Laboratories that own a trinocular microscope want to put a C-mount camera on its photo port. A 2/3 inch sensor placed straight in the port's image sees only the middle of the field. They need a 0.5x camera adapter: a short, light-tight tube with optics inside that halves the image, so the camera records about what the eyepieces show.

The installer turns the adapter in the port until the picture is square. He then makes the camera sharp at the same setting as the eyepieces, from outside, with the camera in place. This is normally done once. The setting must stay put as soon as he lets go of the key, and for years after that, through knocks and camera changes. The picture must be sharp into the corners with a 10x/0.25 objective.

The microscope forms its image 101 mm above the port face, and light to the edge of the field travels nearly parallel to the axis. The adapter is used indoors and its outside is wiped with 70% ethanol.

| Item | Target or limit |
|---|---|
| Volume | 2,000 a year |
| Factory cost | at most 60 euros |
| Image scale | 0.5 ±3% |
| Sensor | 11 mm diagonal; corners at least 70% as bright as the centre with a 4x/0.16 objective |
| Focus correction at the sensor | at least ±0.7 mm |
| Adjusting tool | the microscope's 3 mm hexagon key, at most 150 N mm to focus |
| Shock without losing focus | 50 g |
| Camera | up to 2 kg, upright |
| Size | within Ø70 mm, at most 45 mm above the port face |
| Mass | at most 300 g |
| Temperature | 5 to 40 °C |
| Camera mount | C-mount male, 1"-32 UN 2A, at most 4 mm long, sensor 17.526 mm from the shoulder |
| Microscope port | Ø42 H7, for a ring dovetail 6 mm long with its flank 30° from the axis, held by the port's own screw |

## Design

## What the brief fixes

Port face, microscope image and C-mount sensor distance are all given, so the optics set the layout. Three loads matter:

- **Camera:** 2 kg. I take 20 N, straight down.
- **Shock:** 50 g on whatever moves for focusing.
- **Key:** up to 150 N mm, including from a user who forgets to release the setting.

## Halving the image in a short tube

A relay lens behind the microscope's image needs 4.5 focal lengths from image to image at half scale. Even with f = 30 mm that puts the sensor 101 + 135 = 236 mm above the port. A converging lens placed before the image shortens the path instead.

With f = 100 mm, standing 100 mm short of the image, the new image forms at 100 × 100 / (100 + 100) = 50 mm. The scale is 50/100 = 0.5. The C-mount shoulder then lies 36 mm above the port face and the nose ends at 39.9 mm.

At the sensor the 10x/0.25 beam has an aperture of 0.025/0.5 = 0.05. Depth of focus is 0.00055 / (2 × 0.05²) = ±0.11 mm. A stock achromat is corrected for parallel light; in this converging beam I estimate its corners about 0.8 mm out. Several lenses would cure that, but the cost aim favours one cemented doublet ground to order: radii 64 / -54 / -520 mm, Ø28, 7 mm thick.

Light for the picture's corner enters 11 mm off the axis. With 4x/0.16 its beam is 4 mm in radius at the lens, so it reaches 15 mm. The lens is open to Ø26.5, a radius of 13.25 mm, and passes about 80% of that beam. A wider lens would enlarge everything around it.

## What moves, and what moves it

| Choice | Option | Verdict |
|---|---|---|
| What moves | Camera nose on a thread | Carries 20 N and turns the picture |
| | **Lens in a sliding cell** | Moves 0.31 N; the camera stands on a fixed shoulder |
| Drive | Cell on a fine thread | Must be turned from inside, with the adapter off the port |
| | Radial screw and wedge | Pushes one way only, so it needs a spring |
| | **Eccentric pin in a crosswise slot** | Drives both ways from a key socket in the wall |

At half scale the image moves 1 - 0.5² = 0.75 of the lens travel. The brief's ±0.7 mm therefore needs ±0.93 mm at the cell. The pin's tip is 1.1 mm off its axis, which gives ±0.83 mm at the sensor in a quarter turn each way. The tip still lies inside the journal's circle (1.1 + 2.48 = 3.58 mm against 3.98 mm), so the pin goes in from outside through its own Ø8 bearing.

The tip lifts the cell at one side, at most 16 mm from the axis. At a friction of 0.2 a slide jams if it is shorter than 2 × 0.2 × 16 = 6.4 mm. The cell is 28 mm long and stays wholly in the bore at both ends of travel.

## Staying put, first loosely and then firmly

The cell's weight turns the pin with 0.31 × 1.1 = 0.34 N mm. A 6 × 1 O-ring on the pin, squeezed 15%, should drag with some 15 N mm (to be tested). It holds the setting until it is locked and seals the pin's hole against ethanol.

An M6 flat-point screw then presses the cell against the far wall. At 500 N mm it pushes with about 500 / (0.2 × 6) = 417 N. Two faces at a friction of 0.1 hold 83 N. The shock on 32 g is 0.032 × 50 × 9.81 = 16 N. The screw bears on a flat, so its marks stay off the sliding face.

A 3 mm guide pin in a keyway keeps that flat square to the screw. It stands opposite the screw, with 1.2 mm at the middle between its end and the keyway's rounded floor, so locking doesn't load it.

A 2 mm dowel standing tangent in a groove keeps the focus pin in. A countersunk screw shuts the dowel in from the top face, below the camera's seat.

## Materials and processes at 2,000 a year

Brass would make the body alone over 600 g. Die casting would still leave the bore, dovetail, port face and nose thread to be turned, so a casting tool saves little. Bar and tube on CNC lathes suit the volume and the cost.

| Piece | Material | Process | What it asks of the shape |
|---|---|---|---|
| Body | aluminium 6061-T6, black anodised | turned, holes drilled in one clamping | guide bore, dovetail and port face in one chucking; relief behind the nose thread |
| Lens cell | aluminium 6061-T6, black anodised | turned, then milled | lens seat and sliding face in one chucking; slot open at both ends |
| Retaining ring | aluminium 6061-T6, black anodised | turned, notches milled | lens face cut with the thread |
| Focus pin | stainless steel 303 | turned, tip milled, socket broached | chip room below the socket |
| Doublet | coated glass | bought, ground to order | 0.08 mm of play in its bore before anodising |
| O-ring | NBR | bought | chamfered mouth to lead it in |
| Screws, dowels | steel | bought | standard sizes |

The bore is Ø32 and the cell Ø31.94. Anodising takes 0.02 mm of that play and leaves 0.04. Body and cell are the same alloy, so temperature hardly changes it. A fine thread in the cell's exit bore breaks up grazing light.

## Order of assembly

1. Press the guide pin into the body.
2. Set the doublet in the cell, flint against the shoulder. Run the ring lightly onto the crown and secure it with threadlocker.
3. Grease the cell and push it home from below, keyway over the guide pin.
4. Push in the focus pin with its O-ring, tip uppermost. The tip's chamfer finds the slot and draws the cell 0.2 mm down.
5. Drop in the keeper dowel and tighten its screw.
6. Fit the lock screw, try the stroke and lock at mid-travel.

## Check against the brief

| Target | Verdict |
|---|---|
| Volume 2,000 | Met by choice of process: no piece made for this adapter needs a casting or moulding tool |
| Cost 60 euros | Not costed; quotes must be added up before release. Served by one doublet, turned pieces and standard hardware |
| Scale 0.5 ±3% | Met at the nominal focal length: 0.489 to 0.511 over the travel with the sensor fixed (1 - 51.1/100 and 1 - 48.9/100). The lens's own tolerance adds to that; to be tested |
| Corner brightness 70% | About 80% by geometry; to be tested |
| Sharp corners, 10x/0.25 | Estimated within 0.09 mm against ±0.11; to be tested |
| Correction ±0.7 mm | Met with a nominal doublet: ±0.83, or ±0.80 after play in bearing and slot. A focal length 0.4 mm out takes the last 0.1 mm, so the doublet's order must hold it closer, or the pin needs more throw |
| 3 mm key, 150 N mm | Both sockets fit; torque estimated at 25 to 40 N mm, to be tested |
| Shock 50 g | 83 N against 16 N; friction to be tested |
| Setting kept for years | Not shown: camera changes load only the body, but the lock screw may work loose; to be tested, and threadlocker added if it does |
| Camera 2 kg | Met: 20 N goes from the shoulder through the body to the port face, with about 0.12 MPa on the shoulder against a yield of some 240 MPa |
| Size | Met: 39.9 mm of 45 above the port face; Ø60 of 70, with the pin head 0.7 proud |
| Mass 300 g | Met: about 250 g |
| 5 to 40 °C | Met for the lens fit: at 5 °C its bore closes on the glass by about 0.007 mm of 0.07. Grease drag in the cold to be tested |
| Ethanol | To be tested: the body is anodised and the pin stainless and sealed, but the lock screw, the keeper screw and the guide pin's outer end are steel and unsealed. If they rust, they must become stainless |
| C-mount | Met: thread nose 3.9 mm long of 4, 1"-32 UN 2A; doublet placed for a sensor 17.526 mm from the shoulder |
| Port | Met: dovetail Ø41.95 after anodising, 6 mm long, 30° flank; round, so it turns to square the picture |
| Light-tight | Pins and screws fill every hole in the wall; leaks past them to be tested |

Trade-offs I accept:

- The pin has no hard stop. Past a quarter turn the focus runs back.
- A key can override the lock: at mid-travel 83 × 1.1 = 91 N mm, plus the O-ring's drag, slides the cell.
- At the turning limits the cell's play may reach about 0.085 mm. I prefer that to a cell that binds.
- Only 0.8 mm of wall remains under the slot.
- The drum's curve leaves almost no chamfer at the sides of the pin's hole, so the O-ring must be greased and eased in there.
- The doublet is special. A stock lens of the same focal length must not replace it.

design.py (build123d, millimetres) builds the pieces and their assembly, and ends with product, the parts list, where each made piece names the folder of its shop programs. Its other words: bodies: what moves as one, the first standing still; joins: how the copies of a body hold; joints: a tree, each at 0 in the pose drawn; after: joints that move first; holds_by: the pair that keeps a setting, or hand, or load; stops: copies that meet at the end of a range; loops: pins that close a linkage; order: each copy with the way it comes from, and how far; show: about six seconds of the product at work; comes_out: pulls right out; along: threaded on before the wire is fixed; carries: the load of its use; yearly: how many are made in a year; spec: the ratings, loads, sizes and flows of such a product.

FILE: design.py
"""0.5x C-mount camera adapter for a trinocular microscope: an eccentric pin slides the lens, a set screw locks it."""
import math

from build123d import *


EDGE, FINE_EDGE, LEAD_IN = 0.3, 0.2, 0.5  # broken edges
DRILL_POINT, JIG_DRILL_POINT = 140, 118

# Body; anodising adds 0.01 to each outside diameter and takes 0.01 off each bore
BODY_D, BODY_H, BODY_CHAMFER = 60, 34, 0.7
PORT_D = 42  # trinocular port, H7
DOVETAIL_D, DOVETAIL_H, DOVETAIL_LAND = PORT_D - 0.06, 6, 1.2  # ring dovetail, drops into the port and turns in it
NECK_D, DOVETAIL_ANGLE = 37, 30
SHOULDER_D, SHOULDER_H = 30, 2
NOSE_D, NOSE_PITCH, NOSE_H, FLANGE_FOCUS = 25.4, 25.4 / 32, 3.9, 17.526  # C-mount male, 1"-32 UN 2A, 4 long at most
NOSE_BORE, NOSE_CHAMFER, NOSE_RELIEF_D, NOSE_RELIEF_W = 20.5, 0.6, 24.2, 1.2
GUIDE_D, HEADROOM = 32, 0.2  # H7
NECK_Z = DOVETAIL_LAND + (DOVETAIL_D - NECK_D) / 2 / math.tan(math.radians(DOVETAIL_ANGLE))
TOP_Z = DOVETAIL_H + BODY_H
SHOULDER_Z = TOP_Z + SHOULDER_H
HEIGHT = SHOULDER_Z + NOSE_H
SCREW_Z, FOCUS_HEADING, SCREW_SPREAD = TOP_Z - 15, -118.5, 60  # focus pin and lock screw
PIN_HOLE, LOCK_RECESS_D = 8, 7
PIN_MOUTH = PIN_HOLE + 2 * EDGE  # leads the O-ring in
LOCK_RECESS_DEPTH = 5

# Lock screw ISO 4026, flat point
KEY = 3  # hexagon key ISO 2936, for focus and lock
LOCK_D, LOCK_PITCH = 6, 1
LOCK_L, LOCK_SOCKET = 10, 3.5

# Keeper: a dowel ISO 2338 stands tangent in the focus pin's groove, shut in by a screw ISO 7046 that seats in its countersink
KEEPER_X, KEEPER_Y, KEEPER_MOUTH = 24.5, 3.5, 5.5
KEEPER_D, KEEPER_PITCH, KEEPER_HEAD_D, CROSS_D, CROSS_W = 2.5, 0.45, 4.7, 2.9, 0.6
KEEPER_L, CROSS_DEPTH, KEEPER_TAPPED, KEEPER_DRILLED = 8, 1.6, 9, 20.8
DOWEL_D, DOWEL_L, DOWEL_Z = 2, 12, TOP_Z - KEEPER_DRILLED - 0.13  # its end stands in the drill's point

# Guide pin ISO 2338 m6, pressed in opposite the lock screw, so that locking puts no side load on it
GUIDE_PIN_D, GUIDE_PIN_L, GUIDE_PIN_Z, GUIDE_HEADING = 3, 16, 28, SCREW_SPREAD + 180
GUIDE_PIN_HOLE, GUIDE_PIN_R = GUIDE_PIN_D - 0.01, BODY_D / 2 - GUIDE_PIN_L - EDGE

# Cemented doublet of glasses 620603 and 673323, its radii chosen for a flat field in the converging beam;
# crown toward the microscope; a radius above 0 is centred on the flint's side
SCALE = 0.5
LENS_D, LENS_F, LENS_BACK_FOCUS = 28, 100, 96
CROWN_R, CEMENT_R, FLINT_R, CROWN_T, FLINT_T = 64, -54, -520, 5, 2

# Lens cell and retaining ring
CELL_D, CELL_L, CELL_Z, APERTURE, LENS_BORE = GUIDE_D - 0.06, 28, 3, 26.5, LENS_D + 0.08
EXIT_BORE, EXIT_L, GLARE_PITCH = 23.4, 10, 0.5  # threaded against stray light
CELL_THREAD_L, CELL_RELIEF_D, CELL_RELIEF_W = 5, 29.2, 1.2
SLOT_W, SLOT_FLOOR, FLAT_R, FLAT_L = 5, 12.5, 15.4, 11
KEYWAY_W, KEYWAY_L = GUIDE_PIN_D + 0.06, 6
RING_D, RING_PITCH, RING_H, NOTCH_W, NOTCH_DEPTH = 29, 0.5, 4, 1.5, 0.8  # M29 x 0.5
LENS_LEAD_IN = (RING_D - RING_PITCH - LENS_BORE) / 2  # from the thread's core into the lens bore
SLOT_Z = SCREW_Z - CELL_Z

# Focus pin; the image moves by (1 - SCALE^2) x THROW = 0.83 each way
HEAD_D, PIN_PROUD, PIN_ROUND = 7, 0.7, 0.5
PIN_SOCKET, SOCKET_TURN = KEY + 0.05, 30
PIN_D, HEAD_L, SOCKET_DEPTH, SOCKET_DRILLED = PIN_HOLE - 0.04, 1.9, 2.8, 3.3
GROOVE_D, GROOVE_W = 4.2, DOWEL_D + 0.1
O_RING_BORE, O_RING_CORD = 6, 1  # its drag keeps the focus until it is locked
GLAND_D, GLAND_W, GLAND_Z = 6.3, 1.5, -3.5  # 15% squeeze
THROW, TIP_D, TIP_L, TIP_GAP = 1.1, SLOT_W - 0.04, 3.5, 0.4
PIN_FACE_R = BODY_D / 2 + PIN_PROUD
PIN_L = PIN_FACE_R - SLOT_FLOOR - TIP_GAP
JOURNAL_L = PIN_L - TIP_L
GROOVE_Z = KEEPER_X - PIN_FACE_R
GUIDE_DEPTH = CELL_Z + CELL_L + THROW + HEADROOM  # with the cell pushed home, the tip's chamfer finds the slot

UP = (Align.CENTER, Align.CENTER, Align.MIN)
DOWN = (Align.CENTER, Align.CENTER, Align.MAX)


def sag(radius, d):
    """How far a lens face falls back from its vertex at diameter d."""
    return radius - math.copysign(math.sqrt(radius**2 - d**2 / 4), radius)


# At mid-travel a microscope image 101 above the port face falls on the sensor at half size
FLINT_Z = SHOULDER_Z + FLANGE_FOCUS - (LENS_BACK_FOCUS - SCALE * LENS_F)
CROWN_Z = FLINT_Z - FLINT_T - CROWN_T
LENS_Z = FLINT_Z + sag(FLINT_R, LENS_D)
SEAT_DEPTH = FLINT_Z + sag(FLINT_R, APERTURE) - CELL_Z
RING_Z = CROWN_Z + sag(CROWN_R, APERTURE + 2 * FINE_EDGE) - RING_H


def radial(angle, r, z=SCREW_Z):
    """The plane that faces outward, r from the optical axis."""
    return Plane(Rot(0, 0, angle) * Plane((r, 0, z), x_dir=(0, 1, 0), z_dir=(1, 0, 0)).location)


def rims(piece, *places):
    """The round edges at these (diameter, z)."""
    circles = piece.edges().filter_by(GeomType.CIRCLE)
    return [e for e in circles if any(math.dist((2 * e.radius, e.arc_center.Z), place) < 0.01 for place in places)]


def point_length(d, angle=DRILL_POINT):
    return d / 2 / math.tan(math.radians(angle / 2))


def drilled(d, depth, angle=DRILL_POINT):
    """The room of a blind hole below z = 0, with the drill's point."""
    with BuildPart() as hole:
        with BuildSketch(Plane.XZ):
            Polygon((0, 0), (0, -depth - point_length(d, angle)), (d / 2, -depth), (d / 2, 0), align=None)
        revolve(axis=Axis.Z)
    return hole.part


def make_body():
    """Dovetail's end on z = 0, focus hole along +x."""
    dowel_hole = drilled(KEEPER_D - KEEPER_PITCH, KEEPER_DRILLED, JIG_DRILL_POINT)
    lock_recess = drilled(LOCK_RECESS_D, LOCK_RECESS_DEPTH, JIG_DRILL_POINT)
    thread_z = SHOULDER_Z + NOSE_RELIEF_W
    outline = [(0, 0), (DOVETAIL_D, 0), (DOVETAIL_D, DOVETAIL_LAND), (NECK_D, NECK_Z), (NECK_D, DOVETAIL_H),
               (BODY_D, DOVETAIL_H), (BODY_D, TOP_Z), (SHOULDER_D, TOP_Z), (SHOULDER_D, SHOULDER_Z),
               (NOSE_RELIEF_D, SHOULDER_Z), (NOSE_RELIEF_D, thread_z), (NOSE_D, thread_z), (NOSE_D, HEIGHT), (0, HEIGHT)]
    with BuildPart() as body:
        with BuildSketch(Plane.XZ):
            Polygon(*[(d / 2, z) for d, z in outline], align=None)
        revolve(axis=Axis.Z)
        # Light path and the cell's guide bore
        Cylinder(NOSE_BORE / 2, HEIGHT, align=UP, mode=Mode.SUBTRACT)
        Cylinder(GUIDE_D / 2, GUIDE_DEPTH, align=UP, mode=Mode.SUBTRACT)
        chamfer(rims(body, (BODY_D, DOVETAIL_H), (BODY_D, TOP_Z)), BODY_CHAMFER)
        chamfer(rims(body, (NOSE_D, HEIGHT)), NOSE_CHAMFER)
        chamfer(rims(body, (DOVETAIL_D, 0), (GUIDE_D, 0)), LEAD_IN)
        chamfer(rims(body, (SHOULDER_D, SHOULDER_Z)), EDGE)
        chamfer(rims(body, (NOSE_BORE, HEIGHT)), FINE_EDGE)
        # Reamed holes of the focus pin and the guide pin
        with Locations(radial(0, BODY_D / 2)):
            CounterSinkHole(PIN_HOLE / 2, PIN_MOUTH / 2, BODY_D / 2, counter_sink_angle=90)
        with Locations(radial(GUIDE_HEADING, BODY_D / 2, GUIDE_PIN_Z)):
            Hole(GUIDE_PIN_HOLE / 2, BODY_D / 2)
        # Tapped holes of the lock screw and the keeper screw
        with Locations(radial(SCREW_SPREAD, BODY_D / 2)):
            Hole(LOCK_D / 2, BODY_D / 2)
            add(lock_recess, mode=Mode.SUBTRACT)
        with Locations((KEEPER_X, KEEPER_Y, TOP_Z)):
            CounterSinkHole(KEEPER_D / 2, KEEPER_MOUTH / 2, KEEPER_TAPPED, counter_sink_angle=90)
            add(dowel_hole, mode=Mode.SUBTRACT)
    return body.part


def make_lens_cell():
    """Threaded mouth on z = 0, slot toward +x."""
    with BuildPart() as cell:
        Cylinder(CELL_D / 2, CELL_L, align=UP)
        # Light path, narrower under the lock screw; lens seat; the ring's thread with its relief
        for d, depth in (EXIT_BORE, CELL_L), (APERTURE, CELL_L - EXIT_L), (LENS_BORE, SEAT_DEPTH), (RING_D, CELL_THREAD_L):
            Cylinder(d / 2, depth, align=UP, mode=Mode.SUBTRACT)
        with Locations((0, 0, CELL_THREAD_L)):
            Cylinder(CELL_RELIEF_D / 2, CELL_RELIEF_W, align=UP, mode=Mode.SUBTRACT)
        chamfer(rims(cell, (CELL_D, 0), (CELL_D, CELL_L)), EDGE)
        chamfer(rims(cell, (RING_D, 0)), FINE_EDGE)
        chamfer(rims(cell, (LENS_BORE, CELL_THREAD_L + CELL_RELIEF_W)), LENS_LEAD_IN)
        # Crosswise slot for the eccentric tip
        with BuildSketch(radial(0, SLOT_FLOOR, SLOT_Z)):
            Rectangle(CELL_D, SLOT_W)
        extrude(amount=CELL_D / 2, mode=Mode.SUBTRACT)
        # Flat that keeps the lock screw's marks off the sliding face
        with BuildSketch(radial(SCREW_SPREAD, FLAT_R, CELL_L - FLAT_L / 2)):
            Rectangle(CELL_D, FLAT_L)
        extrude(amount=CELL_D / 2, mode=Mode.SUBTRACT)
        # Lengthwise keyway for the guide pin, as deep as the slot
        with BuildSketch(Plane.XY.offset(CELL_L)):
            with PolarLocations(CELL_D / 2, 1, GUIDE_HEADING):
                SlotOverall(CELL_D - 2 * SLOT_FLOOR, KEYWAY_W)
        extrude(amount=-KEYWAY_L, mode=Mode.SUBTRACT)
    return cell.part


def make_retaining_ring():
    """Spanner notches on z = 0; the upper face bears on the crown."""
    with BuildPart() as ring:
        with BuildSketch():
            Circle(RING_D / 2)
            Circle(APERTURE / 2, mode=Mode.SUBTRACT)
        extrude(amount=RING_H)
        chamfer(rims(ring, (RING_D, 0), (RING_D, RING_H)), EDGE)
        chamfer(rims(ring, (APERTURE, RING_H)), FINE_EDGE)
        Box(2 * RING_D, NOTCH_W, NOTCH_DEPTH, align=UP, mode=Mode.SUBTRACT)
    return ring.part


def make_focus_pin():
    """Socket face on z = 0, eccentric tip toward -z."""
    pilot = drilled(KEY, SOCKET_DRILLED)
    with BuildPart() as pin:
        Cylinder(HEAD_D / 2, HEAD_L, align=DOWN)
        with Locations((0, 0, -HEAD_L)):
            Cylinder(PIN_D / 2, JOURNAL_L - HEAD_L, align=DOWN)
        fillet(rims(pin, (HEAD_D, 0)), PIN_ROUND)
        chamfer(rims(pin, (PIN_D, -HEAD_L), (PIN_D, -JOURNAL_L)), FINE_EDGE)
        # Grooves for the O-ring and the keeper dowel
        for d, width, z in (GLAND_D, GLAND_W, GLAND_Z), (GROOVE_D, GROOVE_W, GROOVE_Z):
            with BuildSketch(Plane.XY.offset(z)):
                Circle(PIN_D)
                Circle(d / 2, mode=Mode.SUBTRACT)
            extrude(amount=width / 2, both=True, mode=Mode.SUBTRACT)
        # Eccentric tip
        with Locations((THROW, 0, -JOURNAL_L)):
            Cylinder(TIP_D / 2, TIP_L, align=DOWN)
        chamfer(rims(pin, (TIP_D, -PIN_L)), EDGE)
        # Hexagon socket, with chip room below it
        add(pilot, mode=Mode.SUBTRACT)
        with BuildSketch():
            RegularPolygon(PIN_SOCKET / 2, 6, major_radius=False, rotation=SOCKET_TURN)
        extrude(amount=-SOCKET_DEPTH, mode=Mode.SUBTRACT)
    return pin.part


def make_o_ring():
    """As stretched onto its groove."""
    with BuildPart() as ring:
        Torus((GLAND_D + O_RING_CORD) / 2, O_RING_CORD / 2)
    return ring.part


def make_lock_screw():
    """Socket face on z = 0."""
    with BuildPart() as screw:
        Cylinder(LOCK_D / 2, LOCK_L, align=DOWN)
        chamfer(screw.edges().filter_by(GeomType.CIRCLE), 0.6 * LOCK_PITCH)
        with BuildSketch():
            RegularPolygon(KEY / 2, 6, major_radius=False)
        extrude(amount=-LOCK_SOCKET, mode=Mode.SUBTRACT)
    return screw.part


def make_keeper_screw():
    """The head's face on z = 0."""
    cone_h = (KEEPER_HEAD_D - KEEPER_D) / 2
    rim_h = (KEEPER_MOUTH - KEEPER_HEAD_D) / 2
    with BuildPart() as screw:
        with BuildSketch(Plane.XZ):
            Polygon((0, 0), (0, -KEEPER_L), (KEEPER_D / 2, -KEEPER_L), (KEEPER_D / 2, -rim_h - cone_h),
                    (KEEPER_HEAD_D / 2, -rim_h), (KEEPER_HEAD_D / 2, 0), align=None)
        revolve(axis=Axis.Z)
        # Cross recess
        with BuildSketch(Plane.XZ, Plane.YZ):
            Polygon((-CROSS_D / 2, 0), (0, -CROSS_DEPTH), (CROSS_D / 2, 0), align=None)
        extrude(amount=CROSS_W / 2, both=True, mode=Mode.SUBTRACT)
    return screw.part


def dowel(d, length):
    with BuildPart() as pin:
        Cylinder(d / 2, length, align=UP)
        chamfer(pin.edges().filter_by(GeomType.CIRCLE), d / 10)
    return pin.part


def make_keeper_dowel():
    return dowel(DOWEL_D, DOWEL_L)


def make_guide_pin():
    return dowel(GUIDE_PIN_D, GUIDE_PIN_L)


def lens(vertex, thickness, front_r, rear_r):
    """One element between two spherical faces; the doublet's rear edge is on z = 0, its crown toward +z."""
    with BuildPart() as glass:
        with BuildSketch(Plane.XZ):
            with BuildLine():
                across = (0, LENS_D / 2, LENS_D)
                front = ThreePointArc(*[(d / 2, vertex - sag(front_r, d)) for d in across])
                rear = ThreePointArc(*[(d / 2, vertex - thickness - sag(rear_r, d)) for d in across])
                Line(front @ 0, rear @ 0)
                Line(front @ 1, rear @ 1)
            make_face()
        revolve(axis=Axis.Z)
    return glass.part


def make_doublet_crown():
    return lens(LENS_Z - CROWN_Z, CROWN_T, CROWN_R, CEMENT_R)


def make_doublet_flint():
    return lens(LENS_Z - CROWN_Z - CROWN_T, FLINT_T, CEMENT_R, FLINT_R)


FRONT = Rot(0, 0, FOCUS_HEADING)
FOCUS = radial(FOCUS_HEADING, PIN_FACE_R)
LOCK = radial(FOCUS_HEADING + SCREW_SPREAD, FLAT_R + LOCK_L)
GUIDE = radial(FOCUS_HEADING + GUIDE_HEADING, GUIDE_PIN_R, GUIDE_PIN_Z)

if __name__ == "__main__":
    assembly = Compound(children=[
        FRONT * make_body(),  # Body-1
        FRONT * Location((0, 0, CELL_Z)) * make_lens_cell(),  # Lens cell-1
        Location((0, 0, LENS_Z), (180, 0, 0)) * make_doublet_crown(),  # Doublet crown-1
        Location((0, 0, LENS_Z), (180, 0, 0)) * make_doublet_flint(),  # Doublet flint-1
        Location((0, 0, RING_Z)) * make_retaining_ring(),  # Retaining ring-1
        Location(FOCUS) * make_focus_pin(),  # Focus pin-1
        Location(FOCUS.offset(GLAND_Z)) * make_o_ring(),  # O-ring-1
        FRONT * Location((KEEPER_X, KEEPER_Y, DOWEL_Z)) * make_keeper_dowel(),  # Keeper dowel-1
        FRONT * Location((KEEPER_X, KEEPER_Y, TOP_Z)) * make_keeper_screw(),  # Keeper screw-1
        Location(GUIDE) * make_guide_pin(),  # Guide pin-1
        Location(LOCK) * make_lock_screw(),  # Lock screw-1
    ])

ANODISED = {"material": "aluminium 6061-T6", "finish": "black anodised"}
DOUBLET = {"bought": f"achromatic doublet {LENS_D} mm, f {LENS_F} mm, radii {CROWN_R} / {CEMENT_R} / {FLINT_R}, coated 400-700 nm",
           "material": "glass", "finish": "clear glass"}
CLAMP, DRAG = ["Lock screw-1", "Lens cell-1"], ["O-ring-1", "Body-1"]
PORT = f"trinocular port, ring dovetail {PORT_D}"

product = {
    "name": "0.5x C-mount microscope camera adapter",
    "yearly": 2000,
    "pieces": {
        "Body": {"folder": "body", **ANODISED, "threads": [
            {"male": True, "d": NOSE_D, "pitch": NOSE_PITCH, "from": [0, 0, HEIGHT], "to": [0, 0, SHOULDER_Z + NOSE_RELIEF_W]}]},
        "Lens cell": {"folder": "lens_cell", **ANODISED, "threads": [
            {"male": False, "d": RING_D, "pitch": RING_PITCH, "from": [0, 0, 0], "to": [0, 0, CELL_THREAD_L]},
            {"male": False, "d": EXIT_BORE, "pitch": GLARE_PITCH, "from": [0, 0, CELL_L], "to": [0, 0, CELL_L - EXIT_L]}]},
        "Retaining ring": {"folder": "retaining_ring", **ANODISED, "threads": [
            {"male": True, "d": RING_D, "pitch": RING_PITCH, "from": [0, 0, 0], "to": [0, 0, RING_H]}]},
        "Focus pin": {"folder": "focus_pin", "material": "stainless steel 303", "finish": "stainless steel"},
        "Doublet crown": {**DOUBLET, "grams": 7.3},
        "Doublet flint": {**DOUBLET, "grams": 5},
        "O-ring": {"bought": f"ORING {O_RING_BORE}x{O_RING_CORD}", "material": "rubber NBR"},
        "Keeper dowel": {"bought": f"ISO2338 {DOWEL_D}x{DOWEL_L}"},
        "Keeper screw": {"bought": f"countersunk cross-recess screw ISO 7046 M{KEEPER_D}x{KEEPER_L}", "material": "steel", "finish": "blackened steel", "threads": [
            {"male": True, "d": KEEPER_D, "pitch": KEEPER_PITCH, "from": [0, 0, (KEEPER_D - KEEPER_MOUTH) / 2], "to": [0, 0, -KEEPER_L]}]},
        "Guide pin": {"bought": f"ISO2338 {GUIDE_PIN_D}x{GUIDE_PIN_L}"},
        "Lock screw": {"bought": f"ISO4026 M{LOCK_D}x{LOCK_L}"},
    },
    "bodies": {
        "housing": ["Body-1", "Keeper dowel-1", "Keeper screw-1", "Guide pin-1"],
        "cell": ["Lens cell-1", "Doublet crown-1", "Doublet flint-1", "Retaining ring-1"],
        "pin": ["Focus pin-1", "O-ring-1"],
        "screw": ["Lock screw-1"],
    },
    "joins": [["Guide pin-1", "Body-1", "press"], ["Retaining ring-1", "Lens cell-1", "glue"]],  # threadlocker on the ring
    "joints": [
        {"name": "lock", "type": "screw", "on": "housing", "moves": "screw", "at": LOCK.origin, "axis": LOCK.z_dir,
         "pitch": LOCK_PITCH, "range": [0, 360 * LOCK_L / LOCK_PITCH], "comes_out": True},
        {"name": "focus", "type": "hinge", "on": "housing", "moves": "pin", "at": FOCUS.origin, "axis": FOCUS.z_dir,
         "after": {"lock": 180}, "holds_by": DRAG},
        {"name": "lens", "type": "slide", "on": "housing", "moves": "cell", "at": [0, 0, SCREW_Z], "axis": [0, 0, 1],
         "range": [-THROW, THROW], "after": {"lock": 180}, "holds_by": CLAMP},
    ],
    "stops": [{"joint": "lock", "at": 0, "between": CLAMP}],
    "loops": [{"type": "slot", "between": ["cell", "pin"], "at": FOCUS.from_local_coords((THROW, 0, TIP_L / 2 - PIN_L)),
               "axis": FOCUS.z_dir, "along": FOCUS.x_dir}],
    "order": [
        {"group": "optics", "steps": [
            {"put": ["Lens cell-1"]},
            {"put": ["Doublet flint-1", "Doublet crown-1"], "from": [0, 0, -1], "travel": 15},
            {"put": ["Retaining ring-1"], "from": [0, 0, -1], "travel": 10}]},
        {"group": "eccentric", "steps": [
            {"put": ["Focus pin-1"]},
            {"put": ["O-ring-1"], "from": FOCUS.z_dir, "travel": 6}]},
        {"put": ["Body-1"]},
        {"put": ["Guide pin-1"], "from": GUIDE.z_dir, "travel": 20},
        {"put": ["@optics"], "from": [0, 0, -1], "travel": 35},
        {"put": ["@eccentric"], "from": FOCUS.z_dir, "travel": 20},
        {"put": ["Keeper dowel-1"], "from": [0, 0, 1], "travel": 25},
        {"put": ["Keeper screw-1"], "from": [0, 0, 1], "travel": 20},
        {"put": ["Lock screw-1"], "from": LOCK.z_dir, "travel": 20},
    ],
    "show": [
        {"move": {"lock": 180}, "seconds": 1},
        {"move": {"focus": 90}, "seconds": 1},
        {"move": {"focus": -90}, "seconds": 2},
        {"move": {"focus": 0}, "seconds": 1},
        {"move": {"lock": 0}, "seconds": 1},
    ],
    "carries": [{"on": ["Body-1"], "newtons": 20}],  # a camera of 2 kg
    "spec": {
        "size": [BODY_D, BODY_D, HEIGHT],
        "grams": 250,
        "mates": [["Body-1", "C-mount male"]],
        "wetted": [],
        "meets": ["ethanol"],
        "range_c": [5, 40],
        "work": [{"drive": "focus", "by": "finger", "out": "lens", "travel": 2 * THROW}],  # fingers on a hexagon key
        "loads": [{"joint": "focus", "newton_metres": 0.15}, {"joint": "lock", "newton_metres": 0.5}],
        "acts": [
            {"act": "screw on the camera", "mate": "C-mount female", "hold": "Body-1", "at": [0, 0, HEIGHT],
             "by": ["thread friction", "shoulder"], "curve": [[0, 20], [1430, 20], [1440, 1000]], "source": "usual value, estimated"},
            {"act": "seat in the port", "mate": PORT, "grip": "Body-1", "at": [BODY_D / 2, 0, SCREW_Z],
             "by": ["weight"], "curve": [[0, -2.4], [DOVETAIL_H, -2.4]], "source": "worked"},
            {"act": "unlock with hex key", "joint": "lock", "from": 0, "to": 180, "grip": "Lock screw-1", "at": LOCK.origin, "hold": "Body-1",
             "by": [CLAMP], "curve": [[0, 400], [15, 10], [180, 10]], "source": "usual value, estimated"},
            {"act": "focus with hex key", "joint": "focus", "from": -90, "to": 90, "grip": "Focus pin-1", "at": FOCUS.origin, "hold": "Body-1",
             "by": [DRAG, ["Focus pin-1", "Lens cell-1"], ["Lens cell-1", "Body-1"], "grease"],
             "curve": [[-90, 25], [-45, 35], [0, 40], [45, 35], [90, 25]], "source": "usual value, estimated"},
            {"act": "lock with hex key", "joint": "lock", "from": 180, "to": 0, "grip": "Lock screw-1", "at": LOCK.origin, "hold": "Body-1",
             "by": [CLAMP], "curve": [[180, 10], [15, 10], [0, 500]], "source": "usual value, estimated"},
            {"act": "turn in the port to align the picture", "mate": PORT, "grip": "Body-1",
             "at": [BODY_D / 2, 0, SCREW_Z], "by": ["friction on the port's face"], "curve": [[0, 40], [2, 30], [180, 30]],
             "source": "usual value, estimated"},
            {"act": "lift off the port", "mate": PORT, "grip": "Body-1", "at": [BODY_D / 2, 0, SCREW_Z],
             "by": ["weight"], "curve": [[0, 2.4], [DOVETAIL_H, 2.4]], "source": "worked"},
        ],
    },
}
